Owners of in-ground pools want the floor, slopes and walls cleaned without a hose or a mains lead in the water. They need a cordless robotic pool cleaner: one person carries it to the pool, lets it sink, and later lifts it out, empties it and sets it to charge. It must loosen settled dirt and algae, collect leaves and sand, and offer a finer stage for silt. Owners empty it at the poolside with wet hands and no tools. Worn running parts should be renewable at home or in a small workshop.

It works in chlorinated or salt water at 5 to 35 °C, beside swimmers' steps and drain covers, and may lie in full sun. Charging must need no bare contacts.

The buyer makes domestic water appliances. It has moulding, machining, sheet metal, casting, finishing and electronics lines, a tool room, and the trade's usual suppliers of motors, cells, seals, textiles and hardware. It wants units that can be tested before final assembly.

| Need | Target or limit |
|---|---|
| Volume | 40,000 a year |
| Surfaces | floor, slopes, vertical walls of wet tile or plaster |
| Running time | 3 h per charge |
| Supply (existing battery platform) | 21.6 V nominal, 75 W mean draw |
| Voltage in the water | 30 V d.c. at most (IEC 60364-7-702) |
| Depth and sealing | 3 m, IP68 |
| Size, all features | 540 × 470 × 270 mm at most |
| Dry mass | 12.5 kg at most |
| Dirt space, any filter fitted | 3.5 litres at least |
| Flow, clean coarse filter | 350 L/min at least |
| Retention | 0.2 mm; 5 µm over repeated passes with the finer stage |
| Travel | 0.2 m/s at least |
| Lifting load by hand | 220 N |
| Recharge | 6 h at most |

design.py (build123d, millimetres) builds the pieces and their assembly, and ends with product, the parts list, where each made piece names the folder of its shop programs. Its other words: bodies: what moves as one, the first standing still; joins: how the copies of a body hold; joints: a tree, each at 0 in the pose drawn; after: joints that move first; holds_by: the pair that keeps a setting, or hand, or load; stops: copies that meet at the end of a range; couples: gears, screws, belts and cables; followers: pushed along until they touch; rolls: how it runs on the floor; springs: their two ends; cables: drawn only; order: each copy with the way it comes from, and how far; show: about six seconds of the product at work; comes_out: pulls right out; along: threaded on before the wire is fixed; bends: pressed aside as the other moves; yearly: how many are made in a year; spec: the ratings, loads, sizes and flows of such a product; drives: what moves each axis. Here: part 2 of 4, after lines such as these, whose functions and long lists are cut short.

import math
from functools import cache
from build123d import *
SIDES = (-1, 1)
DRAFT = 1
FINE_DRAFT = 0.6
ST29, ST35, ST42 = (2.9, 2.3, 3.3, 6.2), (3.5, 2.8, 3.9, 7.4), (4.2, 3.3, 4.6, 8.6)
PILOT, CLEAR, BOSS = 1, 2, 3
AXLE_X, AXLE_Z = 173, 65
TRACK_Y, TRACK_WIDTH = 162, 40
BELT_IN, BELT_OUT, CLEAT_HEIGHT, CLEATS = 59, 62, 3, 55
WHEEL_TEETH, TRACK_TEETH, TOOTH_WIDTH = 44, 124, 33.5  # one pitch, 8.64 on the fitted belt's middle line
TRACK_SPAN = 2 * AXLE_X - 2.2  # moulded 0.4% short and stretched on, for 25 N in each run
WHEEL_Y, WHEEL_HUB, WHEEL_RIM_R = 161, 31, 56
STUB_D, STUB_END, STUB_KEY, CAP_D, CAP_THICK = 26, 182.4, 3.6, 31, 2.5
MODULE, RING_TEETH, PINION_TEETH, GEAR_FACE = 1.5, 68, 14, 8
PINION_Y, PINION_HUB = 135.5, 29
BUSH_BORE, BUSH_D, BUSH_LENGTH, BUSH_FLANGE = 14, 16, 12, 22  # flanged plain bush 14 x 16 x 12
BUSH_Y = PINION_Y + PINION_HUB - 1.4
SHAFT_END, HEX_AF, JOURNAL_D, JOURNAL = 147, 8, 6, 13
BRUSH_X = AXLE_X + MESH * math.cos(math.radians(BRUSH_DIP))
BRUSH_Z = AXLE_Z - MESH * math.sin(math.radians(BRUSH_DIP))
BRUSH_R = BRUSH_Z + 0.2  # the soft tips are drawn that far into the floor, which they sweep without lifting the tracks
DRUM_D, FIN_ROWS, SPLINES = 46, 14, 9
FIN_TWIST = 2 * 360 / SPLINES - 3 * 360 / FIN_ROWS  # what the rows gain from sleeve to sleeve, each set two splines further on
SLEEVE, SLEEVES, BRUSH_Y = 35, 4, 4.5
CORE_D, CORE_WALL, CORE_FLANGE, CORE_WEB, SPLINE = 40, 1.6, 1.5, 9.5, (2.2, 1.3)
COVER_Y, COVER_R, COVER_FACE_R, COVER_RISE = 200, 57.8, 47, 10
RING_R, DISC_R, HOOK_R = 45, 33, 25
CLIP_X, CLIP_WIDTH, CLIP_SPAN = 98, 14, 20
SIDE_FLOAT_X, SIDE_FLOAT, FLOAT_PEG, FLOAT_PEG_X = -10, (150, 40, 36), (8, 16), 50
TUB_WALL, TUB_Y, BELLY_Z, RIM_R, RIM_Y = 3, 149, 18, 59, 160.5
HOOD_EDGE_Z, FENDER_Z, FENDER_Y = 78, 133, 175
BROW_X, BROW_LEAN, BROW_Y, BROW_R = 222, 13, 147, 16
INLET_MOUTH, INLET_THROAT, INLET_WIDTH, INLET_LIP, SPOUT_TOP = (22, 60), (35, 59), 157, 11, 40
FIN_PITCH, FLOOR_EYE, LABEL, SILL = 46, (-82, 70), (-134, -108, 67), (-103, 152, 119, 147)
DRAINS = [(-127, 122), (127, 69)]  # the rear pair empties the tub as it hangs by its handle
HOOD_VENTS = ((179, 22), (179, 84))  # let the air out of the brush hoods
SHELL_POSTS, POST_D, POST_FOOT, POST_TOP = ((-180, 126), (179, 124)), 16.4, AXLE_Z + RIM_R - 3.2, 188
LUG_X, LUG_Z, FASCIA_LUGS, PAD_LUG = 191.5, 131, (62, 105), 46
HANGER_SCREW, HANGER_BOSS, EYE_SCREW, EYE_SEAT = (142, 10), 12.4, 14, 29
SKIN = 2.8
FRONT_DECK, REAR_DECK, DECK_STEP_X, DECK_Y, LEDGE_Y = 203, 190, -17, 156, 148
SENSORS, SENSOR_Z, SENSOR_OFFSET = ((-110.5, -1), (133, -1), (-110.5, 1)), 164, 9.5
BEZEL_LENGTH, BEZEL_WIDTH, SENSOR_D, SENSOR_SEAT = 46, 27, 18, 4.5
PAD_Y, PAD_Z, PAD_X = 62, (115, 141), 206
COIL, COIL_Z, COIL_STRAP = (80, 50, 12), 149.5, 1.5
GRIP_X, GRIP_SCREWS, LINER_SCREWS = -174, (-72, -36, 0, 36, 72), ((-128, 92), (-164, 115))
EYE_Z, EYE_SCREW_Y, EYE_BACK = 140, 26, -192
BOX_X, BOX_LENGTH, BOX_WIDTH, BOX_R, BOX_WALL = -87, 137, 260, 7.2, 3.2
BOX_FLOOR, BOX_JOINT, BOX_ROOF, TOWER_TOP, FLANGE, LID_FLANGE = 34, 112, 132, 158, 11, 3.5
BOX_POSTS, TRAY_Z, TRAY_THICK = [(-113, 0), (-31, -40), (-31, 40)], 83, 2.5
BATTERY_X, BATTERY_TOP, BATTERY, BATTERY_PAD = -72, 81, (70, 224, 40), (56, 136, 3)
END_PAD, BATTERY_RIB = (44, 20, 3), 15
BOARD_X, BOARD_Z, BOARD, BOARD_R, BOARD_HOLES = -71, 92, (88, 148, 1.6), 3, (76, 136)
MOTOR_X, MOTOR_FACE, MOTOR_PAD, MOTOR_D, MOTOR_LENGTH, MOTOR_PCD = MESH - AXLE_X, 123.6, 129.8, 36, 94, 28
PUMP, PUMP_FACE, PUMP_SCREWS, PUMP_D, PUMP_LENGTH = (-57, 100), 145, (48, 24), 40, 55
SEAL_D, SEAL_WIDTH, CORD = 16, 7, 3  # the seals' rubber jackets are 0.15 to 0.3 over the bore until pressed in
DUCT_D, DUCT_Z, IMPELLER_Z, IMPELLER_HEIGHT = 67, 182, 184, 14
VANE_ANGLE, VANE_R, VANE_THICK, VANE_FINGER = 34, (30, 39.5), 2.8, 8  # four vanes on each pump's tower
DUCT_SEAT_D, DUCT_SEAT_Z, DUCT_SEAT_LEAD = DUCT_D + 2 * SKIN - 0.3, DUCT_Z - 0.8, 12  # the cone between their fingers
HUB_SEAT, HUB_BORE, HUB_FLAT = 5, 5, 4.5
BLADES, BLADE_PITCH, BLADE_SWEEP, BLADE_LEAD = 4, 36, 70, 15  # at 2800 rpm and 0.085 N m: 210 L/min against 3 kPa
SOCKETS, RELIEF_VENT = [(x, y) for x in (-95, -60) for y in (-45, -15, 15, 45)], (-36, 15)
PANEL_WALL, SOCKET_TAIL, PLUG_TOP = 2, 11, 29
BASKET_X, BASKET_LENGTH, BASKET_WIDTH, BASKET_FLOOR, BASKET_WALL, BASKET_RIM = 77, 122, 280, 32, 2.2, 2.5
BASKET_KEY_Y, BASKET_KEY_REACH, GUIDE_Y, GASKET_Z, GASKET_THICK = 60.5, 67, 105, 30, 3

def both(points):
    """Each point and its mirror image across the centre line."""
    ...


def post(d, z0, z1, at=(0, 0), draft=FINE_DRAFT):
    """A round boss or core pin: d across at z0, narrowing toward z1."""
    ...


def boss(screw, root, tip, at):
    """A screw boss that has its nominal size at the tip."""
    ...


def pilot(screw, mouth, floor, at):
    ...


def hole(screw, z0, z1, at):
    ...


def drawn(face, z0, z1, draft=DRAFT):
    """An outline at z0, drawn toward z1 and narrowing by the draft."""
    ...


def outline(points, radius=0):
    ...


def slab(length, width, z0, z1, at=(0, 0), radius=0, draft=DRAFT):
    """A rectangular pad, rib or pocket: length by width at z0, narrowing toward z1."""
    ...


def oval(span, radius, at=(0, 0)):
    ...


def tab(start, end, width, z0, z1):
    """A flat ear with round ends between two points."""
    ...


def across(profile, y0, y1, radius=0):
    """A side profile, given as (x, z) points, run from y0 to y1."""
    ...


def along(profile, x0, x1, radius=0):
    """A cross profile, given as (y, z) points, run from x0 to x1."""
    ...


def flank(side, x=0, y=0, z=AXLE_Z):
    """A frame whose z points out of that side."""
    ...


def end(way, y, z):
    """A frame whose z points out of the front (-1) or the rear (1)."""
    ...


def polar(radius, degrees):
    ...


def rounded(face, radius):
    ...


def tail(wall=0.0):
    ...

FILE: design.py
GRIP_Y, GRIP_CURL_X, GRIP_CURL_R = 106, -186, 30
GRIP_WALL, GRIP_RIB, GRIP_RIBS = 3, 1.8, ((-10, 9), (0, 9), (10, 13), (16, 13))  # ribs: place from the screw line, height


def over_grip(wall):
    """All above the grip's underside, which curls up to the band's front edge."""
    z = FRONT_DECK - SKIN + 0.2
    with BuildPart() as room:
        with BuildSketch(Plane.XZ):
            with Locations((GRIP_CURL_X, z + GRIP_CURL_R)):
                Circle(GRIP_CURL_R - wall)
                Rectangle(80, 2 * (GRIP_CURL_R - wall), align=(Align.MIN, Align.CENTER))
        extrude(amount=150, both=True)
    return room.part


def make_handle_grip():
    z = FRONT_DECK - SKIN + 0.2
    with BuildPart() as grip:
        with BuildSketch(Plane.XY.offset(z - 1)):
            with BuildLine():
                ThreePointArc((-193, -GRIP_Y), (-202, 0), (-193, GRIP_Y))
                Line((-193, GRIP_Y), (-149, GRIP_Y))
                ThreePointArc((-149, GRIP_Y), (-155, 0), (-149, -GRIP_Y))
                Line((-149, -GRIP_Y), (-193, -GRIP_Y))
            make_face()
        extrude(amount=12)
        add(over_grip(0), mode=Mode.INTERSECT)
        add(over_grip(GRIP_WALL), mode=Mode.SUBTRACT)
        add([slab(GRIP_RIB, 2 * GRIP_SCREWS[-1] + (14 if x else 0), z + GRIP_WALL, z + GRIP_WALL + height, (GRIP_X + x, 0), 0, FINE_DRAFT) for x, height in GRIP_RIBS])
        for y in GRIP_SCREWS:
            add(slab(20, GRIP_RIB, z + GRIP_WALL, z + 5.8, (GRIP_X, y), 0, FINE_DRAFT))
            add(post(12.6, z + 1, z + 5.8, (GRIP_X, y), 3))
            add(post(10, z + 5.8, z + 14, (GRIP_X, y), -3), mode=Mode.SUBTRACT)
            add(post(8.2, z - 1, z + 3.5, (GRIP_X, y), 3), mode=Mode.SUBTRACT)
            add(hole(ST35, z, z + 7, (GRIP_X, y)), mode=Mode.SUBTRACT)
    return grip.part


def bezel_dish(wall):
    span = BEZEL_LENGTH - BEZEL_WIDTH
    mouth = Pos(0, 0, 1 - 0.6 * wall) * oval(span, BEZEL_WIDTH / 2 - 3.3 + wall)
    floor = Pos(SENSOR_OFFSET - 1.5, 0, -SENSOR_SEAT - wall) * oval(3, SENSOR_D / 2 + 0.5 + wall)
    return Solid.make_loft([floor.outer_wire(), mouth.outer_wire()], ruled=True)


def make_sensor_bezel():
    with BuildPart() as bezel:
        with BuildSketch():
            SlotOverall(BEZEL_LENGTH, BEZEL_WIDTH)
        extrude(amount=1)
        add(bezel_dish(1.5))
        add(bezel_dish(0), mode=Mode.SUBTRACT)
        add(post(16.3, -10, 0, (SENSOR_OFFSET, 0), 0), mode=Mode.SUBTRACT)
    return bezel.part


CLAMP_RIM, CLAMP_DEPTH = SKIN + 0.36, 9.5


def make_sensor_clamp():
    span = BEZEL_LENGTH - BEZEL_WIDTH
    with BuildPart() as clamp:
        add(drawn(oval(span, BEZEL_WIDTH / 2 + 1.5), -CLAMP_RIM, -CLAMP_DEPTH, 2))
        add(drawn(oval(span, BEZEL_WIDTH / 2 - 0.5), -SKIN + 1, 2 - CLAMP_DEPTH, 2), mode=Mode.SUBTRACT)
        add(post(16.4, -12, 0, (SENSOR_OFFSET, 0), 0), mode=Mode.SUBTRACT)
    return clamp.part


def make_side_sensor():
    with BuildPart() as sensor:
        with BuildSketch(Plane.XZ):
            Polygon((0, -20), (8, -20), (8, -SENSOR_SEAT), (SENSOR_D / 2, -SENSOR_SEAT), (SENSOR_D / 2, -1.6), (SENSOR_D / 2 - 0.6, -1), (0, -1), align=None)
        revolve(axis=Axis.Z)
    return sensor.part


def make_sensor_nut():
    with BuildPart() as nut:
        with BuildSketch():
            RegularPolygon(10, 6, major_radius=False)
            Circle(8, mode=Mode.SUBTRACT)
        extrude(amount=-4)
    return nut.part


def make_front_sensor():
    """Its z is up; the round face looks along -x."""
    with BuildPart() as sensor:
        with BuildSketch():
            with Locations((-4.5, 0)):
                Circle(18.2)
            with Locations((0, 0)):
                Rectangle(30, 50, align=(Align.MIN, Align.CENTER), mode=Mode.SUBTRACT)
            with Locations((3, 0)):
                Rectangle(12, 36)
        extrude(amount=9, both=True)
        with Locations((1, 0, 0)):
            Box(2, 2 * EYE_SCREW_Y + 9, 12)
        add([end(1, side * EYE_SCREW_Y, 0) * hole(ST29, -1, 3, (0, 0)) for side in SIDES], mode=Mode.SUBTRACT)
    return sensor.part


def pad_cup(wall):
    low, high = PAD_Z
    corners = [(-PAD_Y + 1.2 * wall, low + wall), (PAD_Y - 1.2 * wall, low + wall), (PAD_Y - 10 - 0.8 * wall, high - wall), (-PAD_Y + 10 + 0.8 * wall, high - wall)]
    return (Plane.YZ * drawn(outline(corners, 4.5 - wall), PAD_X - wall / 2, 225, 2)) & tail(wall - 3)


def make_charging_pad():
    with BuildPart() as pad:
        add(pad_cup(0))
        add(pad_cup(2.2), mode=Mode.SUBTRACT)
        for side in SIDES:
            add(end(1, side * PAD_LUG, LUG_Z) * boss(ST35, 215.5, LUG_X + COIL_STRAP, (0, 0)))
            add(end(1, side * PAD_LUG, LUG_Z) * pilot(ST35, LUG_X, 213, (0, 0)), mode=Mode.SUBTRACT)
    return pad.part


def make_charging_coil():
    """A flat coil on ferrite, potted with its rectifier and charger, on a strap; z points to the rear, y up."""
    with BuildPart() as coil:
        with BuildSketch():
            RectangleRounded(2 * PAD_LUG + 10, 10, 4)
            with GridLocations(2 * PAD_LUG, 0, 2, 1):
                Circle(ST35[CLEAR] / 2, mode=Mode.SUBTRACT)
        extrude(amount=COIL_STRAP)
        with BuildSketch():
            with Locations((0, COIL_Z - LUG_Z)):
                RectangleRounded(*COIL[:2], 6)
        extrude(amount=COIL[2])
    return coil.part


# ---------------------------------------------------------------- chassis and running gear

def belly_line(wall):
    """The front half of the underside, from the hood's edge over the brush tunnel to the belly, moved into the wall."""
    arc = [polar(RIM_R - TUB_WALL + wall, a) for a in (135, 124, 113, 102, 91)]
    return [(TUB_WALL - BROW_X - wall, HOOD_EDGE_Z - 1), *((x - AXLE_X, z + AXLE_Z) for x, z in arc), (-173.5 + wall, 119), (-159.5 + wall, BRUSH_Z), (-158.5 + wall, BELLY_Z + 5 + wall / 2), (-153.5 + wall / 2, BELLY_Z + wall)]


def underside(wall):
    front = [(TUB_WALL - BROW_X - wall, -5)] + belly_line(wall)
    return front + [(-x, z) for x, z in front[::-1]]


def brush_mouth(grow):
    half = TUB_Y - 0.7 + grow
    with BuildPart() as mouth:
        add(along([(-half - 0.9, -20), (half + 0.9, -20), (half, HOOD_EDGE_Z + grow), (-half, HOOD_EDGE_Z + grow)], 208, 270, 10 + grow))
        mirror(about=Plane.YZ)
    return mouth.part.solids()


def brow(wall=0.0):
    """What lies before the brow over the front brush: its face stands up steeply from the hood, and sweeps round into the cheeks."""
    return Pos(-BROW_X, 0, HOOD_EDGE_Z) * Rot(Y=BROW_LEAN) * slab(60 + 2 * wall, 2 * (BROW_Y + wall), -16, 45, (-30, 0), BROW_R + wall, 0)


def cheek_rooms(wall):
    """The hollows behind the four cheeks, moved into the wall."""
    with BuildPart() as room:
        add(flank(1, -AXLE_X) * post(2 * (RIM_R - TUB_WALL - 0.6 + wall), BROW_Y - BROW_R + 4, TUB_Y + 1, draft=0))
        add(slab(40, 400, AXLE_Z + 2, 130, (-228, 0), 0, 0), mode=Mode.INTERSECT)
        add(brow(TUB_WALL - wall), mode=Mode.SUBTRACT)
        mirror(about=Plane.XZ)
        mirror(about=Plane.YZ)
    return room.part.solids()


def inlet_funnel(wall, past=0.0):
    """The inlet's rim under the belly, its ramp and the spout that enters the basket."""
    (mouth, rear), (throat, back), rims = INLET_MOUTH, INLET_THROAT, []
    for z, x0, x1, width, thick in ((AXLE_Z - RIM_R - past, mouth, rear, INLET_WIDTH, 0.8 * wall), (BELLY_Z + 1 + wall / 2, mouth + 0.3, rear - 0.3, INLET_WIDTH - 0.6, 1.1 * wall),
                                    (BASKET_FLOOR - 3.5 + wall / 1.4, throat, back, INLET_WIDTH - 4, wall), (SPOUT_TOP + past, throat + 0.3, back - 0.3, INLET_WIDTH - 4.6, 0.75 * wall)):
        rims.append(rounded(Pos((x0 + x1) / 2, 0, z) * Face(Wire.make_rect(x1 - x0 + 2 * thick, width + 2 * thick)), 5 + thick).outer_wire())
    return Solid.make_loft(rims, ruled=True)


def pinion_places():
    """x and z of the pinions on one side: motor, front brush, rear brush."""
    return [(MOTOR_X, AXLE_Z), (-BRUSH_X, BRUSH_Z), (BRUSH_X, BRUSH_Z)]


def chassis_flank():
    """The left side wall's outer features, drawn with z pointing out and y up."""
    face = TUB_Y + TUB_WALL
    with BuildPart() as side:
        add(drawn(oval(2 * AXLE_X, RIM_R), TUB_Y, RIM_Y))
        add(slab(312, 3, TUB_Y, FENDER_Y, (0, FENDER_Z + 1.5 - AXLE_Z), 0, 0.6))
        add(slab(330, 14, TUB_Y, face, (3, FENDER_Z - 5.5 - AXLE_Z), 0, 0))
        add(drawn(oval(2 * AXLE_X, RIM_R - TUB_WALL + 0.2), RIM_Y + 1, face), mode=Mode.SUBTRACT)
        add([slab(2, 2 * RIM_R - 3, face - 1, RIM_Y - 1, (x, 0), 0, 1) for x in (-95, -50, -5, 72)])
        for x in (-AXLE_X, AXLE_X):
            add(post(CAP_D + 5.4, face - 1, WHEEL_Y - 0.4, (x, 0)))  # the wheel's thrust ring
            add(post(CAP_D + 0.8, WHEEL_Y, face, (x, 0)), mode=Mode.SUBTRACT)
            with BuildPart(mode=Mode.ADD):  # spokes tie the stub axle to the rim and to the pinions' seats
                add([Pos(x, 0) * Rot(Z=45 * k) * slab(166, 2, face - 1, RIM_Y - 1) for k in range(4)])
                add(drawn(oval(2 * AXLE_X, RIM_R - TUB_WALL / 2), TUB_Y, RIM_Y, 0), mode=Mode.INTERSECT)
            add(post(STUB_D + 0.15, face - 1, STUB_END, (x, 0)))
            add([post(STUB_D - 5, STUB_END + 1, face, (x, 0)), slab(STUB_KEY + 0.4, STUB_D + 2, STUB_END + 1, STUB_END - 3, (x, 0))], mode=Mode.SUBTRACT)
            add(boss(ST42, face - 1, STUB_END, (x, 0)))
            add(pilot(ST42, STUB_END + 1, face + 1, (x, 0)), mode=Mode.SUBTRACT)
        add([post(BUSH_D + 5.6, face - 1, BUSH_Y, (x, z - AXLE_Z)) for x, z in pinion_places()])
    return flank(-1) * side.part


def flank_holes(side):
    """The seats of the pinions' bushes, and the slots of the cover's clip."""
    seats = [flank(side, x, z=z) * post(BUSH_D, BUSH_Y + 1, TUB_Y - 5, draft=0) for x, z in pinion_places()]
    return seats + [flank(side, CLIP_X) * slab(CLIP_WIDTH - 0.2, 2.8, TUB_Y + 5, TUB_Y - 5, (0, k * (CLIP_SPAN / 2 - 1.3)), 0, 0) for k in SIDES]


def sills(wall):
    """A shallow step along each side of the belly, moved into the wall."""
    front, rear, inner, outer = SILL
    return [slab(rear - front - wall, outer - inner - wall, BELLY_Z + wall + 0.2, BELLY_Z + wall - 4, at, 8 - wall / 2, 50) for at in both([((front + rear) / 2, (inner + outer) / 2)])]


def hood_rib():
    """Between the halves of the rear brush; the hanger leans on its lower edge. The front one is the same, turned round."""
    foot = BRUSH_Z + HANGER_BOSS / 2 + 0.2
    with BuildPart() as rib:
        add(across([(150, foot), (BRUSH_X - 13, foot), (BRUSH_X - 8, 125), (150, 125)], -3, 3))
        add(across(underside(1), -3, 3), mode=Mode.INTERSECT)
        add(slab(500, 3.4, 125, foot - 1, draft=0.55), mode=Mode.INTERSECT)
    return rib.part


def spout_plan(grow):
    """Length, width and corner radius of the spout's throat, grown all round."""
    return INLET_THROAT[1] - INLET_THROAT[0] + 2 * grow, INLET_WIDTH - 4 + 2 * grow, 5 + grow


SPOUT_X, GASKET_GROW = sum(INLET_THROAT) / 2, (3, 11)


def gasket_seat():
    with BuildPart() as seat:
        for grow, z0, z1, mode in ((9.2, BELLY_Z + 2, GASKET_Z, Mode.ADD), (6.7, GASKET_Z + 1, BELLY_Z + 1, Mode.SUBTRACT)):
            length, width, radius = spout_plan(grow)
            add(slab(length, width, z0, z1, (SPOUT_X, 0), radius), mode=mode)
    return seat.part


def make_inlet_gasket():
    """Soft closed-cell foam round the spout; the basket's floor squeezes it by a third."""
    with BuildPart() as gasket:
        with BuildSketch():
            RectangleRounded(*spout_plan(GASKET_GROW[1]))
            RectangleRounded(*spout_plan(GASKET_GROW[0]), mode=Mode.SUBTRACT)
        extrude(amount=GASKET_THICK)
    return gasket.part


def basket_guides():
    """Ramps that centre the basket's foot before it meets the spout."""
    less, guides = (REAR_DECK - BASKET_FLOOR) * math.tan(math.radians(DRAFT)), []
    for turn in range(4):
        reach, foot = ((BASKET_LENGTH / 2, BELLY_Z + 2), (BASKET_WIDTH / 2, BELLY_Z - 2))[turn % 2]
        ramp = across([(0.45, foot), (0.85, SPOUT_TOP + 3), (7.5, SPOUT_TOP + 18), (12.4, SPOUT_TOP + 18), (13, foot)], -2, 2) & slab(40, 2.6, foot, 70, draft=FINE_DRAFT)
        guides += [Pos(BASKET_X, 0) * Rot(Z=90 * turn) * Pos(reach - less, y) * ramp for y in ((0,) if turn % 2 else (-GUIDE_Y, GUIDE_Y))]
    return guides


def guide_fin(start, stop, y):
    """A belly fin that grows from start to stop, toward the inlet."""
    way = math.copysign(1, stop - start)
    with BuildPart() as fin:
        with BuildSketch(Plane.XZ.offset(-y)):
            with BuildLine():
                Spline((start, BELLY_Z + 0.5), (stop - way * 22, BELLY_Z - 8), (stop, BELLY_Z + 0.5), tangents=((way, -0.2), (way, 1)))
                Line((stop, BELLY_Z + 0.5), (start, BELLY_Z + 0.5))
            make_face()
        extrude(amount=3, both=True)
        add(slab(400, 3.6, BELLY_Z + 1, BELLY_Z - 9, (0, y), 0, 5), mode=Mode.INTERSECT)
    return fin.part


def drain_frames():
    """Under the belly; each flap's pegs lie toward the nearer brush."""
    return [Pos(x, y, BELLY_Z) * Rot(Z=90 + math.copysign(90, x)) for x, y in both(DRAINS)]


DRAIN_FLAP, DRAIN_PEGS = (44, 38), both([(-17, 10)])


def drain_holes():
    holes = [slab(7, DRAIN_FLAP[1] - 8, -1, 5, (x, 0), 2.5, 0) for x in (-7, 3, 13)] + [post(3.2, -1, TUB_WALL + 1, at, 0) for at in DRAIN_PEGS]
    return [frame * cut for frame in drain_frames() for cut in holes]


def lug_places():
    return [(-1, side * y) for y in FASCIA_LUGS for side in SIDES] + [(1, side * PAD_LUG) for side in SIDES]


@cache
def lug():
    """A slotted lug on the rear hood; the front ones are the same, turned round."""
    with BuildPart() as fork:
        add(slab(3, 15, 118.6, LUG_Z + 7, (LUG_X - 1.35, 0), 0, FINE_DRAFT))
        add([slab(13, 2.2, 119, LUG_Z + 7, (LUG_X - 8.4, side * 6), 0, FINE_DRAFT) for side in SIDES])
        add(across([(LUG_X - 2.6, LUG_Z + 8), (LUG_X - 16, 122), (LUG_X - 16, LUG_Z + 8)], -9, 9), mode=Mode.SUBTRACT)
        add(flank(1, AXLE_X) * post(2 * RIM_R - 3, -10, 10, draft=0), mode=Mode.SUBTRACT)
        add(slab(6, ST35[CLEAR] + 0.3, LUG_Z + 8, LUG_Z - 2, (LUG_X - 1.35, 0)), mode=Mode.SUBTRACT)
    return fork.part


def make_chassis():
    floor = BELLY_Z + TUB_WALL
    with BuildPart() as chassis:
        add(flank(1) * drawn(oval(2 * AXLE_X, RIM_R), -TUB_Y, TUB_Y, 0))
        add(slab(330, 2 * TUB_Y, AXLE_Z, FENDER_Z + 3, (3, 0), 0, 0))
        side = chassis_flank()
        add([side, side.mirror(Plane.XZ)])
        add([brow(), Rot(Z=180) * brow()], mode=Mode.SUBTRACT)
        with BuildPart(mode=Mode.SUBTRACT):  # brush tunnels and belly
            add([across(underside(0), -160, 160), *cheek_rooms(0)])
            add(slab(600, 2 * TUB_Y + 0.4, -6, 130, draft=0.55), mode=Mode.INTERSECT)
        add(brush_mouth(0), mode=Mode.SUBTRACT)
        with BuildPart(mode=Mode.SUBTRACT):  # the inside of the tub
            inner = [(-171.2, 124), *belly_line(TUB_WALL)[-3:]]
            add(across([(-173.8, 141), *inner, *((-x, z) for x, z in inner[::-1]), (173.8, 141)], -160, 160))
            add(slab(600, 2 * TUB_Y + 1, 142, 10, draft=0.55), mode=Mode.INTERSECT)
        hood = AXLE_Z + RIM_R
        hangers = both([(-HANGER_SCREW[0], HANGER_SCREW[1]), HANGER_SCREW])
        eye_screws = [(x + side * EYE_SCREW, y) for x, y in both([FLOOR_EYE]) for side in SIDES]
        # under the belly: inlet, cross ribs and guide fins
        ribs = [slab(3, INLET_WIDTH + 24, BELLY_Z + 1, BELLY_Z - 7, (x, 0), 1, 3) for x in (INLET_MOUTH[0] - 16, INLET_MOUTH[1] + 12)]
        fins = [guide_fin(*run, k * FIN_PITCH) for k in range(-2, 3) for run in ((-148 if abs(k) == 2 else -104, -10), (148 if k else 132, 86))]
        add([inlet_funnel(2.8), *ribs, *fins, *sills(0), hood_rib(), Rot(Z=180) * hood_rib()])
        front, rear, half = LABEL
        add([*sills(TUB_WALL), slab(rear - front, 2 * half, BELLY_Z - 1, BELLY_Z + 0.4, ((front + rear) / 2, 0), 3)], mode=Mode.SUBTRACT)
        add([gasket_seat(), *basket_guides()])
        mouth, rear = INLET_MOUTH  # the rim rises toward the front, to let the water under it
        add(across([(mouth - 4, 0), (mouth - 4, INLET_LIP), (mouth + 2, INLET_LIP), (rear - 6, AXLE_Z - RIM_R - 0.2), (rear - 6, 0)], -85, 85), mode=Mode.SUBTRACT)
        # posts for the shell and the motor housing, bosses for the hangers and floor sensors
        add([post(POST_D, POST_FOOT, POST_TOP, at) for at in both(SHELL_POSTS)] + [post(14.6, floor - 1, BOX_FLOOR, at, 1) for at in BOX_POSTS]
            + [boss(ST35, floor - 1, floor + 9, at) for at in hangers] + [boss(ST29, floor - 1, EYE_SEAT, at) for at in eye_screws])
        add([Rot(Z=90 - 90 * way) * Pos(0, y) * lug() for way, y in lug_places()])
        add([inlet_funnel(0, 0.2), *(post(11, hood - 8, POST_TOP - 3, at) for at in both(SHELL_POSTS)),
             *(post(9.4, BELLY_Z - 1, BOX_FLOOR - 3, at, 1) for at in BOX_POSTS), *drain_holes(),
             *(slab(4, 24, hood + 1, hood - 8, (way * x, y), 1.5) for x, y in both(HOOD_VENTS) for way in SIDES),
             *(slab(14.6, 14.6, BELLY_Z - 1, floor + 1, at, 1, 0) for at in both([FLOOR_EYE]))], mode=Mode.SUBTRACT)
        holes = [cut for side in SIDES for cut in flank_holes(side)]
        holes += [hole(ST42, POST_TOP - 4, POST_TOP + 1, at) for at in both(SHELL_POSTS)] + [hole(ST42, BOX_FLOOR - 4, BOX_FLOOR + 1, at) for at in BOX_POSTS]
        holes += [pilot(ST35, BELLY_Z - 1, floor + 10, at) for at in hangers] + [pilot(ST29, EYE_SEAT + 1, floor - 0.5, at) for at in eye_screws]
        add(holes, mode=Mode.SUBTRACT)
        add([flank(side, x, z=z) * seal_mouth(BUSH_Y) for x, z in pinion_places() for side in SIDES], mode=Mode.SUBTRACT)
    return chassis.part


def gear_outline(teeth, inner, outer, thin):
    """Involute teeth, 20 degrees, from radius inner to outer, thinned at the pitch circle; a tooth points along x."""
    pitch_r = MODULE * teeth / 2
    base = pitch_r * math.cos(math.radians(20))
    roll = lambda r: math.degrees(math.sqrt(max(r / base, 1) ** 2 - 1) - math.acos(min(base / r, 1)))
    half = lambda r: 90 / teeth - math.degrees(thin / 2 / pitch_r) + roll(pitch_r) - roll(r)
    radii, edges = (inner, (inner + 1.4 * outer) / 2.4, outer), []
    for k in range(teeth):
        a = 360 * k / teeth
        up, down = [(*polar(r, a - half(r)), 0) for r in radii], [(*polar(r, a + half(r)), 0) for r in radii[::-1]]
        following = (*polar(inner, a + 360 / teeth - half(inner)), 0)
        edges += [Edge.make_three_point_arc(*up), Edge.make_line(up[-1], down[0]), Edge.make_three_point_arc(*down), Edge.make_line(down[-1], following)]
    return Face(Wire(edges))


WEB_Z = PINION_Y + PINION_HUB + GEAR_FACE + 0.5 - WHEEL_Y
GUIDE_Z, HUB_END = TRACK_Y + TOOTH_WIDTH + 0.5 - WHEEL_Y, WHEEL_HUB + 0.4

def make_wheel():
    """Drawn from its inboard face outward. The track's teeth run between its flange and the rim of the chassis."""
    step, middle, ring_r = 360 / WHEEL_TEETH, WEB_Z + 1.5, MODULE * RING_TEETH / 2
    tooth, ends = ((WHEEL_RIM_R, -1.6), (BELT_IN, -0.9), (BELT_IN, 0.9), (WHEEL_RIM_R, 1.6)), (3, GUIDE_Z)
    rims = []
    for z in ends:
        less = (sum(ends) / 2 - z) * math.tan(math.radians(FINE_DRAFT))
        rims.append(Wire.make_polygon([(*polar(r - less, k * step + a - 0.8 * less * math.copysign(1, a)), z) for k in range(WHEEL_TEETH) for r, a in tooth]))
    with BuildPart() as wheel:
        add([Solid.make_loft(rims, ruled=True), post(2 * BELT_IN + 0.5, GUIDE_Z, GUIDE_Z + 2.5, draft=3)])
        add([post(2 * WHEEL_RIM_R - 5, TRACK_WIDTH, WEB_Z + 3), post(2 * ring_r + 5.4, 2, WEB_Z - GEAR_FACE + 0.2, draft=12)], mode=Mode.SUBTRACT)
        add(drawn(gear_outline(RING_TEETH, ring_r - 1, ring_r + 1.25 * MODULE, -0.15), 2.5, WEB_Z, 0), mode=Mode.SUBTRACT)
        spokes = [Rot(Z=45 * k + 22.5) * slab(38, 2, WEB_Z + 2, WHEEL_HUB - 5, (35.6, 0)) for k in range(8)]
        add([post(CAP_D + 5.4, middle, 0), post(CAP_D + 5.4, middle, WHEEL_HUB), *spokes])
        add([post(CAP_D + 0.2, HUB_END, -1), *(post(14, WEB_Z - 1, WEB_Z + 4, polar(30, 45 * k), 0) for k in range(8))], mode=Mode.SUBTRACT)
    return wheel.part


def make_wheel_cap():
    """The wheel's bearing, renewed when it is worn: a sleeve keyed on the stub axle, whose end is z = 0. Its nose stretches the track as it goes in."""
    foot = WHEEL_Y - STUB_END
    top = foot + HUB_END
    with BuildPart() as cap:
        add([post(CAP_D + 6, top, top + CAP_THICK, draft=2), post(CAP_D, top, foot)])
        chamfer(cap.faces().sort_by(Axis.Z)[0].edges(), 1.2)
        add([post(STUB_D + 0.25, foot, 0), post(STUB_D, top + CAP_THICK, CAP_THICK), hole(ST42, -1, 4, (0, 0))], mode=Mode.SUBTRACT)
        add([slab(STUB_KEY, 4, 0.5, -2.6, (0, side * (STUB_D / 2 - 1.2))) for side in SIDES])
    return cap.part


def make_pinion_bush():
    """Its flange stands on z = 0."""
    r, outer, rim = BUSH_BORE / 2, BUSH_D / 2, BUSH_FLANGE / 2
    with BuildPart() as bush:
        with BuildSketch(Plane.XZ):
            Polygon((r, 1 - BUSH_LENGTH), (outer - 0.45, 1 - BUSH_LENGTH), (outer, 1.8 - BUSH_LENGTH), (outer, 0), (rim, 0), (rim, 1), (r + 0.3, 1), (r, 0.7), align=None)
        revolve(axis=Axis.Z)
    return bush.part


def pinion(bore):
    """A pinion on a long hub that runs in a bush in the chassis wall, drawn from the hub's end outward."""
    pitch_r, depth = MODULE * PINION_TEETH / 2, SHAFT_END + 0.4 - PINION_Y
    with BuildPart() as gear:
        add(drawn(gear_outline(PINION_TEETH, pitch_r - 1.25 * MODULE, pitch_r + MODULE, 0.15), PINION_HUB, PINION_HUB + GEAR_FACE, 0))
        add(post(BUSH_BORE - 0.12, PINION_HUB + 1, 0, draft=0.55))
        add(drawn(bore, -0.5, depth, 0.55), mode=Mode.SUBTRACT)
        add(post(9.6, PINION_HUB + GEAR_FACE + 1, depth + 2.2, draft=1), mode=Mode.SUBTRACT)
    return gear.part


def d_shape(d, flat):
    with BuildSketch() as shape:
        Circle(d / 2)
        with Locations((flat - d / 2, 0)):
            Rectangle(d, d, align=(Align.MIN, Align.CENTER), mode=Mode.SUBTRACT)
    return shape.face()


def hexagon(across_flats):
    return outline([polar(across_flats / math.sqrt(3), 60 * k) for k in range(6)])


def two_flats(d, across_flats):
    with BuildSketch() as shape:
        Circle(d / 2)
        Rectangle(across_flats, d + 1, mode=Mode.INTERSECT)
    return shape.face()


def make_motor_pinion():
    return pinion(two_flats(8.28, 6.28))


def make_brush_pinion():
    return pinion(hexagon(HEX_AF + 0.3))


def on_track(share):
    """The place at that share of the belt's middle line, from its rear end: y points out of the loop."""
    if share >= 0.5:
        return Rot(Z=180) * on_track(share - 0.5)
    r = (BELT_IN + BELT_OUT) / 2
    way = share * 2 * (TRACK_SPAN + math.pi * r)
    run = min(max(way - math.pi * r / 2, 0), TRACK_SPAN)
    return Pos(TRACK_SPAN / 2 - run, 0) * Rot(Z=math.degrees((way - run) / r) - 90)


def make_track():
    """95 Shore A. Drawn from its inboard edge outward, and as moulded: its ends lie 1.1 inside the wheels that stretch it."""
    tip = BELT_OUT + CLEAT_HEIGHT
    cleat = outline([(-3.4, BELT_OUT - 0.5), (3.4, BELT_OUT - 0.5), (2, BELT_OUT + 1.6), (1.7, tip), (0.6, tip), (0, tip - 0.6), (-0.6, tip), (-1.7, tip), (-2, BELT_OUT + 1.6)])
    tooth = outline([(-3.1, BELT_IN + 0.5), (-2.1, WHEEL_RIM_R + 0.2), (2.1, WHEEL_RIM_R + 0.2), (3.1, BELT_IN + 0.5)])
    with BuildPart() as one_cleat:
        add(drawn(cleat, 0, TRACK_WIDTH, 0))
        add(along([(55, 1), (BELT_OUT, 1), (tip + 0.5, 4), (tip + 0.5, TRACK_WIDTH - 5), (BELT_OUT, TRACK_WIDTH - 1), (55, TRACK_WIDTH - 1)], -5, 5), mode=Mode.INTERSECT)
    with BuildPart() as track:
        with BuildSketch():
            SlotCenterToCenter(TRACK_SPAN, 2 * BELT_OUT)
            SlotCenterToCenter(TRACK_SPAN, 2 * BELT_IN, mode=Mode.SUBTRACT)
        extrude(amount=TRACK_WIDTH)
        add([on_track((k + 0.75) / CLEATS) * one_cleat.part for k in range(CLEATS)])
        add([on_track((k + 0.5) / TRACK_TEETH) * drawn(tooth, 0, TOOTH_WIDTH, 0) for k in range(TRACK_TEETH)])
    return track.part


COVER_WALL, RECESS, DEEP_RECESS = 2.5, 3, 11


def cover_dish(wall):
    with BuildPart() as dish:
        add(drawn(oval(2 * AXLE_X, COVER_R - wall), -0.5 - wall, 2.5 - wall / 2.4, 2))
        add(drawn(oval(2 * AXLE_X, COVER_R - wall - 0.1 - wall / 28.6), 2.5 - wall / 2.4, COVER_RISE - wall, 55))
        add(post(2 * (RING_R + 0.7 + wall * 0.6), COVER_RISE + 1, COVER_RISE - RECESS - wall, (-AXLE_X, 0), 2), mode=Mode.SUBTRACT)
        add(post(2 * (DISC_R - 3.5 + wall), COVER_RISE, COVER_RISE - DEEP_RECESS - wall, (-AXLE_X, 0), 2), mode=Mode.SUBTRACT)
    return dish.part


def cover_clip():
    """Two barbed blades, tied by a web, that catch inside the tub; finger and thumb free them through the basket well."""
    half, root, free, catch = CLIP_SPAN / 2, COVER_RISE - 1, RIM_Y + 1.5 - COVER_Y, TUB_Y - 0.45 - COVER_Y
    blade = [(half - 1.9, root), (half + 0.95, root), (half + 0.85, -0.5), (half, free), (half, catch), (half + 0.8, catch), (half + 0.8, catch - 0.8), (half - 0.5, catch - 4), (half - 1.25, catch - 4)]
    with BuildPart() as clip:
        add([along([(side * y, z) for y, z in blade], -10, 10) for side in SIDES])
        add(slab(CLIP_WIDTH, 2 * CLIP_SPAN, root, catch - 5, draft=0.55), mode=Mode.INTERSECT)
        add(slab(2, CLIP_SPAN - 1.4, root, free, draft=0.55))
    return Pos(CLIP_X, 0) * clip.part


def make_side_cover():
    cap, floor = STUB_END + CAP_THICK - COVER_Y, COVER_RISE - DEEP_RECESS
    with BuildPart() as cover:
        add(cover_dish(0))
        add(cover_dish(COVER_WALL), mode=Mode.SUBTRACT)
        add(post(2 * (DISC_R - 3.5 + COVER_WALL) - 0.7, floor + 1, floor - COVER_WALL, (-AXLE_X, 0), 2))
        add(post(2 * (DISC_R - 3.5), COVER_RISE, floor, (-AXLE_X, 0), 2), mode=Mode.SUBTRACT)
        add(post(16, floor - 1, cap, (-AXLE_X, 0), 2))
        add(post(11, floor + 1, cap + COVER_WALL, (-AXLE_X, 0), 2), mode=Mode.SUBTRACT)
        add(hole(ST42, cap - 1, floor, (-AXLE_X, 0)), mode=Mode.SUBTRACT)
        add(post(17, COVER_RISE - 1, cap, (AXLE_X, 0)))
        add(post(13.6, cap - 1, COVER_RISE - COVER_WALL, (AXLE_X, 0)), mode=Mode.SUBTRACT)
        add([slab(1.7, 2 * COVER_FACE_R, COVER_RISE - 1, 1.5, (x, 0)) for x in (-100, -55, -10, 40, CLIP_X)])
        add(cover_clip())
        add([post(FLOAT_PEG[0], COVER_RISE - 1, -FLOAT_PEG[1], (SIDE_FLOAT_X + side * FLOAT_PEG_X, 0), 1) for side in SIDES])
        add([post(FLOAT_PEG[0] - 3.6, -FLOAT_PEG[1] - 1, COVER_RISE - COVER_WALL, (SIDE_FLOAT_X + side * FLOAT_PEG_X, 0)) for side in SIDES], mode=Mode.SUBTRACT)
        add([slab(11, 3.2, floor - 4, floor + 1, (-AXLE_X, side * (HOOK_R - 1.5)), 0, 0) for side in SIDES], mode=Mode.SUBTRACT)
    return cover.part


def make_ring():
    """A lip centres it in the cover's deep recess."""
    low, pilot_r = COVER_RISE - RECESS, DISC_R - 3.8
    with BuildPart() as ring:
        with BuildSketch(Plane.XZ):
            Polygon((pilot_r - 1.4, low - 1.6), (pilot_r - 0.1, low - 1.6), (pilot_r, low), (RING_R, low), (RING_R - 0.1, COVER_RISE - 0.4), (RING_R - 1, COVER_RISE),
                    (DISC_R + 0.7, COVER_RISE - 0.4), (DISC_R + 0.6, low + 1.2), (pilot_r - 1.3, low + 1.2), align=None)
        revolve(axis=Axis.Z)
    return ring.part


def make_disc():
    """Its barbs are ramped both ways, so that it can be prised off the axle screw."""
    under, catch = COVER_RISE - RECESS + 1.2, COVER_RISE - DEEP_RECESS - COVER_WALL - 0.05
    with BuildPart() as disc:
        add(post(2 * DISC_R, under, COVER_RISE, draft=3))
        for side in SIDES:
            arm = [(HOOK_R - 1.8, under + 0.5), (HOOK_R, under + 0.5), (HOOK_R, catch + 0.1), (HOOK_R + 0.8, catch - 0.6), (HOOK_R + 0.8, catch - 0.9), (HOOK_R - 0.5, catch - 3), (HOOK_R - 1.4, catch - 3)]
            add(along([(side * y, z) for y, z in arm], -5, 5))
    return disc.part


def brush_sleeve(hand):
    """Two rings of tabs on a drum, the second half a twist further on. 60 Shore A; it is pushed over the splines of the cores, and renewed when it is worn."""
    fin = outline([(DRUM_D / 2 - 1, -0.85), (BRUSH_R - 0.01, -0.7), (BRUSH_R - 0.01, 0.7), (DRUM_D / 2 - 1, 0.85)])
    with BuildPart() as sleeve:
        with BuildSketch():
            Circle(DRUM_D / 2)
            Circle(CORE_D / 2 - 0.5, mode=Mode.SUBTRACT)
            with PolarLocations(CORE_D / 2, SPLINES):
                Rectangle(2 * SPLINE[1], SPLINE[0], mode=Mode.SUBTRACT)
        extrude(amount=SLEEVE)
        for k in range(FIN_ROWS):
            add([Rot(Z=360 * k / FIN_ROWS + hand * ring * FIN_TWIST / 2) * drawn(fin, ring * SLEEVE / 2 + 1.2, (ring + 1) * SLEEVE / 2 - 1.2, 0) for ring in (0, 1)])
    return sleeve.part


def make_left_brush_sleeve():
    return brush_sleeve(-1)


def make_right_brush_sleeve():
    return brush_sleeve(1)


def make_brush_core():
    """Two of them meet inside each half roller, and hold its sleeves between their flanges; the flange lies under z = 0. A hexagon in the web keys it to the shaft."""
    length, (width, height) = SLEEVE * SLEEVES / 2 - 0.1, SPLINE
    tip = CORE_D - 2 * length * math.tan(math.radians(0.55))
    with BuildPart() as core:
        add([post(DRUM_D, -CORE_FLANGE, 0, draft=0), post(CORE_D, -0.5, length, draft=0.55)])
        with BuildPart(mode=Mode.ADD):
            add([Rot(Z=360 * k / SPLINES) * slab(4, width + 0.3, -0.5, length, (CORE_D / 2 + height - 2, 0), 0, 0.55) for k in range(SPLINES)])
        add([post(CORE_D - 4.4, -CORE_FLANGE - 1, CORE_WEB, draft=1), post(tip - 2 * CORE_WALL, length + 1, CORE_WEB + 2, draft=0.55)], mode=Mode.SUBTRACT)
        add(post(13.4, CORE_WEB + 1, CORE_WEB + 12, draft=1))
        add(drawn(hexagon(HEX_AF + 0.34), CORE_WEB - 1, CORE_WEB + 13, 0.55), mode=Mode.SUBTRACT)
        add([post(5, CORE_WEB - 1, CORE_WEB + 3, polar(12, 60 * k), 0) for k in range(6)], mode=Mode.SUBTRACT)  # the roller floods and drains through these
    return core.part


SHAFT_START, SHAFT_CHAMFER = 1, 0.5


def make_brush_shaft():
    length = SHAFT_END - SHAFT_START
    with BuildPart() as shaft:
        with BuildSketch():
            RegularPolygon(HEX_AF / 2, 6, major_radius=False)
        extrude(amount=length)
        with BuildSketch(Plane.XZ):
            Polygon((0, 0), (JOURNAL_D / 2 - SHAFT_CHAMFER, 0), (JOURNAL_D / 2, SHAFT_CHAMFER), (JOURNAL_D / 2, JOURNAL), (5, JOURNAL), (5, length - 1.5), (3.5, length), (0, length), align=None)
        revolve(axis=Axis.Z, mode=Mode.INTERSECT)
    return shaft.part


def make_brush_hanger():
    """The centre bearing of the rear brush; the front one is the same, turned round. A load on the brush goes through its web into the hood's rib."""
    (x, y), top = HANGER_SCREW, BRUSH_Z + HANGER_BOSS / 2
    keel = [(176, BELLY_Z - 8), (x + 6, BELLY_Z - 8), (x - 6, BELLY_Z - 5), (x - 6, BELLY_Z)]
    with BuildPart() as hanger:
        add(across([(BRUSH_X - 10, top), (BRUSH_X, top - 1), (BRUSH_X + 2, BRUSH_Z - 5), *keel, (154.2, BELLY_Z), (159, BELLY_Z + 4.8), (161, top)], -1.7, 1.7))
        for side in SIDES:
            add([flank(side, x, z=BELLY_Z - 1.55) * slab(14, 3.1, 0, y + 5, draft=0.55), flank(side, BRUSH_X, z=BRUSH_Z) * post(HANGER_BOSS, 0, SHAFT_START + JOURNAL - 0.4, draft=1)])
        add([flank(side, BRUSH_X, z=BRUSH_Z) * post(JOURNAL_D + 0.42, SHAFT_START + JOURNAL, 0, draft=0.55) for side in SIDES], mode=Mode.SUBTRACT)
        add([hole(ST35, BELLY_Z - 4, BELLY_Z + 1, at) for at in both([HANGER_SCREW])], mode=Mode.SUBTRACT)
    return hanger.part


def make_drain_flap():
    with BuildPart() as flap:
        add(slab(*DRAIN_FLAP, -1.5, 0, (0, 0), 5, 0))
        for at in DRAIN_PEGS:
            add([post(3, -0.5, TUB_WALL + 0.1, at, 0), post(4.4, TUB_WALL + 0.05, TUB_WALL + 3.5, at, 20)])
    return flap.part


def make_floor_sensor():
    with BuildPart() as sensor:
        add(slab(14, 14, BELLY_Z + 0.5 - EYE_SEAT, 2, radius=1, draft=0))
        add(tab((-EYE_SCREW, 0), (EYE_SCREW, 0), 7, 0, 2))
        add([hole(ST29, -1, 3, (side * EYE_SCREW, 0)) for side in SIDES], mode=Mode.SUBTRACT)
    return sensor.part


# ---------------------------------------------------------------- sealed motor housing

def box_wall(grow, z0, z1, draft=0.7):
    """The housing's plan, grown outward at z0."""
    return slab(BOX_LENGTH + 2 * grow, BOX_WIDTH + 2 * grow, z0, z1, (BOX_X, 0), BOX_R + grow, draft)


def flange_screws():
    x, y = BOX_LENGTH / 2 + 6.6, BOX_WIDTH / 2 + 6.6
    return [(BOX_X + side * x, 56 * k) for side in SIDES for k in range(-2, 3)] + [(BOX_X + k * 24, side * y) for side in SIDES for k in SIDES]


def motor_screws():
    return [polar(MOTOR_PCD / 2, 45 + 90 * k) for k in range(4)]


CORD_LINE, GROOVE_WIDTH, GROOVE_DEPTH, FLANGE_THICK = 0.6, 3.8, 2.4, 4.4
BOX_RIBS = (-90, -60, -30, 0, 30, 60, 90)
MOTOR_PILOT, RING_SEAT, RING_SEAT_D = 4.5, 1.2, 6.5  # seats of O-rings 3 x 1.5


def make_motor_shim():
    """A wedge that squares a drive motor to the drafted wall; its tail points down. Drawn from the motor's face outward, y up."""
    with BuildPart() as shim:
        with BuildSketch():
            Circle(MOTOR_D / 2 - 1)
            with Locations((0, -MOTOR_D / 2)):
                RectangleRounded(10, 14, 2)
            Circle(SEAL_D / 2 + 0.05, mode=Mode.SUBTRACT)
            with Locations(*motor_screws()):
                Circle(1.65, mode=Mode.SUBTRACT)
        extrude(amount=4)
        add(flank(-1, MOTOR_X, MOTOR_FACE).inverse() * box_wall(-BOX_WALL, BOX_JOINT + 1, BOX_FLOOR), mode=Mode.INTERSECT)
    return shim.part


def motor_pad():
    """The pad and seal boss of a drive motor, z pointing outward."""
    with BuildPart() as seat:
        add(post(MOTOR_D + 1, BOX_WIDTH / 2 - 2.4, MOTOR_PAD, draft=3))
        add(post(SEAL_D + 4.2, MOTOR_PAD - 1, MOTOR_FACE + MOTOR_PILOT + SEAL_WIDTH, draft=1))
    return seat.part


def seal_mouth(z, at=(0, 0)):
    return post(SEAL_D + 0.7, z + 0.1, z - 1.4, at, 20)


def battery_rib():
    """At the pack's right end, with a lead-in; 2 clear of the pack, for the foam pad."""
    face, wall, floor = BATTERY[1] / 2 + 2, BOX_WIDTH / 2 - 2.4, BOX_FLOOR + BOX_WALL - 1
    return along([(face - 0.3, floor), (face + 0.05, 68), (face + 4, 75), (wall, 75), (wall, floor)], -2, 2) & slab(2.6, 300, floor, 80, draft=FINE_DRAFT)


def make_housing_base():
    floor, under = BOX_FLOOR + BOX_WALL, BOX_JOINT - FLANGE_THICK
    frames = [flank(side, MOTOR_X) for side in SIDES]
    with BuildPart() as base:
        add([box_wall(0, BOX_JOINT, BOX_FLOOR), box_wall(FLANGE, BOX_JOINT, under, 2)])
        add([boss(ST35, under + 1, BOX_JOINT - 13, at) for at in flange_screws()] + [frame * motor_pad() for frame in frames])
        for x, y in flange_screws():  # a gusset from each boss to the wall
            turn = 0 if abs(y) < BOX_WIDTH / 2 else 90
            add(Pos(x, y) * Rot(Z=turn + (180 if (y if turn else x - BOX_X) > 0 else 0)) * slab(6, 2.2, under + 1, BOX_JOINT - 12.5, (5.4, 0)))
        add(box_wall(-BOX_WALL, BOX_JOINT + 1, floor), mode=Mode.SUBTRACT)
        with BuildPart(mode=Mode.SUBTRACT):
            add(box_wall(CORD_LINE + GROOVE_WIDTH / 2, BOX_JOINT - GROOVE_DEPTH, BOX_JOINT + 1, 0))
            add(box_wall(CORD_LINE - GROOVE_WIDTH / 2, BOX_JOINT - 5, BOX_JOINT + 2, 0), mode=Mode.SUBTRACT)
        add([slab(BOX_LENGTH - 5, 2.2, floor - 1, BATTERY_TOP - BATTERY[2], (BOX_X, y)) for y in BOX_RIBS]
            + [Pos(BATTERY_X + side * BATTERY_RIB, 0) * Rot(Z=turn) * battery_rib() for side in SIDES for turn in (0, 180)]
            + [boss(ST42, floor - 1, TRAY_Z, at) for at in BOX_POSTS])
        cuts = [pilot(ST35, BOX_JOINT + 1, BOX_JOINT - 11.5, at) for at in flange_screws()]
        cuts += [pilot(ST42, BOX_FLOOR - 1, BOX_FLOOR + 24, at) for at in BOX_POSTS] + [pilot(ST35, TRAY_Z + 1, BOX_FLOOR + 27, at) for at in BOX_POSTS]
        cuts += [frame * post(SEAL_D, 120, 140, draft=0) for frame in frames] + [frame * post(3.3, 120, 140, at, 0) for frame in frames for at in motor_screws()]
        add(cuts, mode=Mode.SUBTRACT)
        add([frame * post(RING_SEAT_D, MOTOR_PAD - RING_SEAT, 140, at, 0) for frame in frames for at in motor_screws()], mode=Mode.SUBTRACT)
        add([frame * seal_mouth(MOTOR_FACE + MOTOR_PILOT + SEAL_WIDTH) for frame in frames], mode=Mode.SUBTRACT)
    return base.part


def tower(wall):
    return [slab(70 - 2 * wall, 52 - 2 * wall, BOX_ROOF - 5, TOWER_TOP - wall, at, 8 - wall) for at in both([PUMP])]


def pump_screws():
    return [(i * PUMP_SCREWS[0] / 2, j * PUMP_SCREWS[1] / 2) for i in SIDES for j in SIDES]


def duct_vane():
    """On a corner of the tower, along x from the pump's axis. Its finger leads the duct in and centres it on the impeller, and its shoulder props it against the suction."""
    (inner, outer), top = VANE_R, DUCT_SEAT_Z + VANE_FINGER
    with BuildPart() as vane:
        add(slab(outer - inner, VANE_THICK, TOWER_TOP - 1, top, ((inner + outer) / 2, 0), draft=FINE_DRAFT))
        add(post(DUCT_SEAT_D, DUCT_SEAT_Z, top + 1, draft=-DUCT_SEAT_LEAD), mode=Mode.SUBTRACT)
    return vane.part


def make_housing_lid():
    ceiling, seats = TOWER_TOP - BOX_WALL, [(x + dx, y + dy) for x, y in both([PUMP]) for dx, dy in pump_screws()]
    with BuildPart() as lid:
        add([box_wall(FLANGE, BOX_JOINT, BOX_JOINT + LID_FLANGE), box_wall(0, BOX_JOINT + 1, BOX_ROOF, 1), *tower(0)])
        add([box_wall(-BOX_WALL, BOX_JOINT - 1, BOX_ROOF - BOX_WALL, 1), *tower(BOX_WALL)], mode=Mode.SUBTRACT)
        add([slab(BOX_LENGTH - 5, 2.2, BOX_ROOF - 2, BOX_ROOF - 13, (BOX_X, y)) for y in BOX_RIBS[1:-1]]
            + [slab(64, 2.2, BOX_ROOF - 2, BOX_ROOF - 13, (BOX_X - 34.5, y)) for y in (-PUMP[1], PUMP[1])]
            + [boss(ST35, ceiling + 1, PUMP_FACE, at) for at in seats]
            + [post(SEAL_D + 5, ceiling + 1, PUMP_FACE, at) for at in both([PUMP])] + [post(SEAL_D + 6, TOWER_TOP - 1, TOWER_TOP + 5.5, at, 1) for at in both([PUMP])])
        add([Pos(*at) * Rot(Z=turn + side * VANE_ANGLE) * duct_vane() for at in both([PUMP]) for turn in (0, 180) for side in SIDES])
        cuts = [hole(ST35, BOX_JOINT - 1, BOX_JOINT + 5, at) for at in flange_screws()] + [pilot(ST35, PUMP_FACE - 1, ceiling, at) for at in seats]
        for bore, nut, at in [*((10.2, 17, at) for at in SOCKETS), (12.2, 22.4, RELIEF_VENT)]:
            cuts += [post(bore, BOX_ROOF + 1, BOX_ROOF - 5, at, 0), post(nut, BOX_ROOF - 4, BOX_ROOF - PANEL_WALL, at, 10)]
        for at in both([PUMP]):
            cuts += [post(SEAL_D, TOWER_TOP + 6, TOWER_TOP + 5 - SEAL_WIDTH, at, 0), post(SEAL_D + 0.15, PUMP_FACE - 1, ceiling - 1, at)]
        add(cuts, mode=Mode.SUBTRACT)
        add([cut for at in both([PUMP]) for cut in (post(8, PUMP_FACE, TOWER_TOP, at, 0), seal_mouth(TOWER_TOP + 5.5, at))], mode=Mode.SUBTRACT)
    return lid.part


def make_housing_gasket():
    with BuildPart() as gasket:
        with BuildSketch(mode=Mode.PRIVATE) as plan:
            RectangleRounded(BOX_LENGTH + 2 * CORD_LINE, BOX_WIDTH + 2 * CORD_LINE, BOX_R + CORD_LINE)
        path = plan.wire()
        with BuildSketch(Plane(path @ 0, z_dir=path % 0)):
            Circle(CORD / 2)
        sweep(path=path)
    return gasket.part


def board_holes():
    return [(i * BOARD_HOLES[0] / 2, j * BOARD_HOLES[1] / 2) for i in SIDES for j in SIDES]


def make_battery_tray():
    top, stands = TRAY_Z + TRAY_THICK, [(BOARD_X + x, y) for x, y in board_holes()]
    with BuildPart() as tray:
        add(slab(95, BOARD[1] + 2, TRAY_Z, top, (BATTERY_X, 0), 5))
        add([slab(2, BOARD[1] - 16, top - 1, top + 2.5, (BATTERY_X + dx, 0)) for dx in (-30, 0, 30)] + [boss(ST29, top - 1, BOARD_Z, at) for at in stands])
        add([slab(2.2, 14, TRAY_Z + 1, TRAY_Z - 7, (BATTERY_X + x, y)) for x, y in both([(side * (BATTERY[0] / 2 + 1.4), 55) for side in SIDES])])
        add([hole(ST35, TRAY_Z - 1, top + 1, at) for at in BOX_POSTS] + [pilot(ST29, BOARD_Z + 1, TRAY_Z - 1, at) for at in stands]
            + [slab(18, 44, TRAY_Z - 1, top + 1, (BATTERY_X + dx, y), 4, 0) for dx in (-15, 15) for y in (-32, 32)], mode=Mode.SUBTRACT)
    return tray.part


def make_battery():
    with BuildPart() as pack:
        Box(*BATTERY, align=(Align.CENTER, Align.CENTER, Align.MAX))
        fillet(pack.edges().filter_by(Axis.X), 9)
    return pack.part


def make_battery_pad():
    """Squeezed by a third, it takes up the pack's tolerance."""
    with BuildPart() as pad:
        with BuildSketch():
            RectangleRounded(*BATTERY_PAD[:2], 4)
        extrude(amount=BATTERY_PAD[2])
    return pad.part


def make_battery_end_pad():
    """One on each end of the pack, which may be 1 longer or shorter."""
    with BuildPart() as pad:
        with BuildSketch():
            RectangleRounded(*END_PAD[:2], 4)
        extrude(amount=END_PAD[2])
    return pad.part


def make_main_board():
    with BuildPart() as board:
        with BuildSketch():
            RectangleRounded(*BOARD[:2], BOARD_R)
            with Locations(*board_holes()):
                Circle(1.6, mode=Mode.SUBTRACT)
        extrude(amount=BOARD[2])
    return board.part


def make_drive_motor():
    """A 36 mm planetary gear motor, its face at z = 0; ordered with a pilot that fits the seal's bore and two flats on its shaft."""
    r = MOTOR_D / 2
    with BuildPart() as motor:
        with BuildSketch(Plane.XZ):
            Polygon((4.05, MOTOR_PILOT), (SEAL_D / 2 - 0.05, MOTOR_PILOT), (SEAL_D / 2 - 0.05, 0), (r - 1, 0), (r, -1), (r, -38), (r - 1, -38), (r - 1, -40), (r, -40),
                    (r, 2 - MOTOR_LENGTH), (r - 2, -MOTOR_LENGTH), (0, -MOTOR_LENGTH), (0, -12.1), (4.05, -12.1), align=None)
        revolve(axis=Axis.Z)
        add([post(3, 1, -8, at, 0) for at in motor_screws()], mode=Mode.SUBTRACT)
    return motor.part


def make_drive_shaft():
    with BuildPart() as shaft:
        add(post(8, -12, PINION_Y - MOTOR_FACE, draft=0))
        add(drawn(two_flats(8, 6), 0, SHAFT_END - MOTOR_FACE, 0))
        chamfer(shaft.faces().sort_by(Axis.Z)[-1].edges(), 0.5)
    return shaft.part


def make_pump_motor():
    """A flanged brushless motor, its face at z = 0."""
    with BuildPart() as motor:
        add(post(PUMP_D, -PUMP_LENGTH, -1, draft=0))
        chamfer(motor.edges().sort_by(Axis.Z)[0], 2)
        add([slab(PUMP_SCREWS[0] + 9, PUMP_D + 1, -2.5, 0, radius=5, draft=0), post(SEAL_D - 0.05, 0, 2, draft=0)])
        add([post(6.1, -20.1, 3, draft=0), *(hole(ST35, -3, 1, at) for at in pump_screws())], mode=Mode.SUBTRACT)
    return motor.part


def make_pump_shaft():
    """A washer on its shoulder carries the impeller's hub."""
    seat = IMPELLER_Z - PUMP_FACE
    with BuildPart() as shaft:
        add(post(6, -20, seat + HUB_SEAT - 1, draft=0))
        add(drawn(d_shape(HUB_BORE, HUB_FLAT), seat, seat + IMPELLER_HEIGHT - 0.2, 0))
        add(post(4, seat + IMPELLER_HEIGHT - 0.2, seat + IMPELLER_HEIGHT + 6.5, draft=0))
    return shaft.part


def shaft_seal(bore):
    with BuildPart() as seal:
        with BuildSketch(Plane.XZ):
            r, edge = bore / 2, SEAL_D / 2
            Polygon((r + 0.6, 0), (edge - 0.3, 0), (edge, 0.6), (edge, SEAL_WIDTH), (edge - 1.2, SEAL_WIDTH), (edge - 1.2, 1.4), (r + 1.6, 1.4), (r + 1.6, 5.6), (r, 5), (r, 4.2), (r + 0.6, 3), align=None)
        revolve(axis=Axis.Z)
    return seal.part


def make_drive_seal():
    return shaft_seal(8)


def make_pump_seal():
    return shaft_seal(6)


HUB_D = 20


def wound(face, hand):
    """A section, screwed upward from a little before a blade's leading edge to a little past its trailing edge."""
    turn = BLADE_SWEEP + 2 * BLADE_LEAD
    return Solid.extrude_linear_with_rotation(Rot(Z=-hand * BLADE_LEAD) * face, (0, 0, 0), (0, 0, BLADE_PITCH * turn / 360), hand * turn)


def sector(start, stop, hand):
    middle = (start + stop) / 2
    return outline([polar(r, hand * a) for r, a in ((HUB_D / 2 - 1, start), (60, start), (60, stop), (HUB_D / 2 - 1, stop), (HUB_D / 2 - 1, middle))])


def impeller(hand):
    """A right-hand screw (1) lifts water when it turns clockwise, seen from above."""
    tip = DUCT_D / 2 - 1
    with BuildPart() as wheel:
        with BuildSketch(mode=Mode.PRIVATE) as root:
            Polygon((HUB_D / 2 - 2.5, -1.5), (tip + 1, -4.8), (tip + 1, 4.8), (HUB_D / 2 - 2.5, 1.5), align=None)
            Circle(tip, mode=Mode.INTERSECT)
        blade = wound(root.face(), hand) & drawn(sector(0, BLADE_SWEEP, hand), -1, IMPELLER_HEIGHT, 0)
        add([post(HUB_D, 0, IMPELLER_HEIGHT, draft=0.55), *(Rot(Z=360 * k / BLADES + 20) * blade for k in range(BLADES))])
        add(post(HUB_D - 4.5, -1, HUB_SEAT), mode=Mode.SUBTRACT)
        add(drawn(d_shape(HUB_BORE + 0.24, HUB_FLAT + 0.24), HUB_SEAT - 1, IMPELLER_HEIGHT + 1, 0.55), mode=Mode.SUBTRACT)
        with BuildPart(mode=Mode.SUBTRACT):  # the hub is cored from above too
            add(post(HUB_D - 4.5, IMPELLER_HEIGHT + 1, 7.5))
            add(post(11, 7, IMPELLER_HEIGHT + 2), mode=Mode.SUBTRACT)
    return wheel.part


def make_left_impeller():
    return impeller(-1)


def make_right_impeller():
    return impeller(1)


def make_gland():
    """M12 x 1.5, with its dome nut tightened; the panel's face is z = 0."""
    with BuildPart() as gland:
        add([post(12, -7, 15, draft=0), drawn(hexagon(15), 1, 5, 0), drawn(hexagon(15), 6, 13.5, 0), post(14.4, 13, 21, draft=14)])
        add([post(7.8, -8, 5, draft=0), post(3.6, 4, 22, draft=0)], mode=Mode.SUBTRACT)
    return gland.part


def flat_ring(bore, outside, thick):
    with BuildPart() as ring:
        with BuildSketch():
            Circle(outside / 2)
            Circle(bore / 2, mode=Mode.SUBTRACT)
        extrude(amount=thick)
    return ring.part


def panel_nut(bore, across_flats, thick):
    with BuildPart() as nut:
        with BuildSketch():
            RegularPolygon(across_flats / 2, 6, major_radius=False)
            Circle(bore / 2, mode=Mode.SUBTRACT)
        extrude(amount=-thick)
    return nut.part


def make_gland_ring():
    return flat_ring(12, 15, 1.2)  # squeezed to 1


def make_gland_nut():
    return panel_nut(12, 18, 5)


def make_relief_vent():
    """M12 x 1.5; it holds the water out, and lets out the gas of a failing cell. The housing is leak-tested through its hole."""
    with BuildPart() as vent:
        add([post(12, -7, 1, draft=0), drawn(hexagon(17), 1, 5, 0), post(15, 5, 9, draft=10)])
    return vent.part


def make_socket():
    """A potted M8 socket, its thread M10 x 0.75; the panel's face is z = 0."""
    with BuildPart() as socket:
        with BuildSketch(Plane.XZ):
            Polygon((0, -SOCKET_TAIL), (5, -SOCKET_TAIL), (5, 1), (6.5, 1), (6.5, 4), (4, 4), (4, -3), (2.7, -3), (2.7, 3.5), (0, 3.5), align=None)
        revolve(axis=Axis.Z)
    return socket.part


def make_socket_ring():
    return flat_ring(10, 13, 1.2)  # squeezed to 1


def make_socket_nut():
    return panel_nut(10, 12, 2.5)


def make_plug():
    """A keyed M8 plug, moulded on its lead; drawn screwed home, from the socket's origin."""
    with BuildPart() as plug:
        with BuildSketch(Plane.XZ):
            Polygon((2.8, -2.5), (4, -2.5), (4, 4), (5, 4), (5, 13), (4.4, 13), (4.4, 22), (2.8, PLUG_TOP), (0, PLUG_TOP), (0, 4), (2.8, 4), align=None)
        revolve(axis=Axis.Z)
    return plug.part


# ---------------------------------------------------------------- filter basket

RIM_TOP = REAR_DECK + BASKET_RIM
MAT_TOP, MAT_FOOT = REAR_DECK - 2, BASKET_FLOOR + 4
SHORT_MAT = (MAT_TOP - MAT_FOOT) / 2 + 3  # the four upper windows of the short walls stay open to the mesh, as the fine filter's bypass


def basket_wall(depth, z0, z1):
    """The basket's taper, that far inside its outer face."""
    less = 2 * depth + 2 * (REAR_DECK - z0) * math.tan(math.radians(DRAFT))
    return slab(BASKET_LENGTH - less, BASKET_WIDTH - less, z0, z1, (BASKET_X, 0), max(13 - depth, 4.5))


def basket_sides(depth):
    """A frame on each sloping wall, z pointing out and y up: frame, clear width, number of windows in a row."""
    lean, middle = math.radians(DRAFT), (MAT_TOP + MAT_FOOT) / 2
    less, sides = depth + (REAR_DECK - middle) * math.tan(lean), []
    for turn in range(4):
        reach, width = ((BASKET_LENGTH, BASKET_WIDTH), (BASKET_WIDTH, BASKET_LENGTH))[turn % 2]
        frame = Plane((reach / 2 - less, 0, middle), x_dir=(0, 1, 0), z_dir=(math.cos(lean), 0, -math.sin(lean))).location
        sides.append((Pos(BASKET_X, 0) * Rot(Z=90 * turn) * frame, width - 34, 2 if turn % 2 else 4))
    return sides


def basket_windows(depth):
    tall, bar, windows = (MAT_TOP - MAT_FOOT - 22) / 2, 6, []
    for frame, width, count in basket_sides(depth):
        pitch = (width - 4) / count
        windows += [frame * slab(pitch - bar, tall, -3.5, 0.5, ((k - (count - 1) / 2) * pitch, row * (tall + bar) / 2), 3, 0) for k in range(count) for row in SIDES]
    return windows
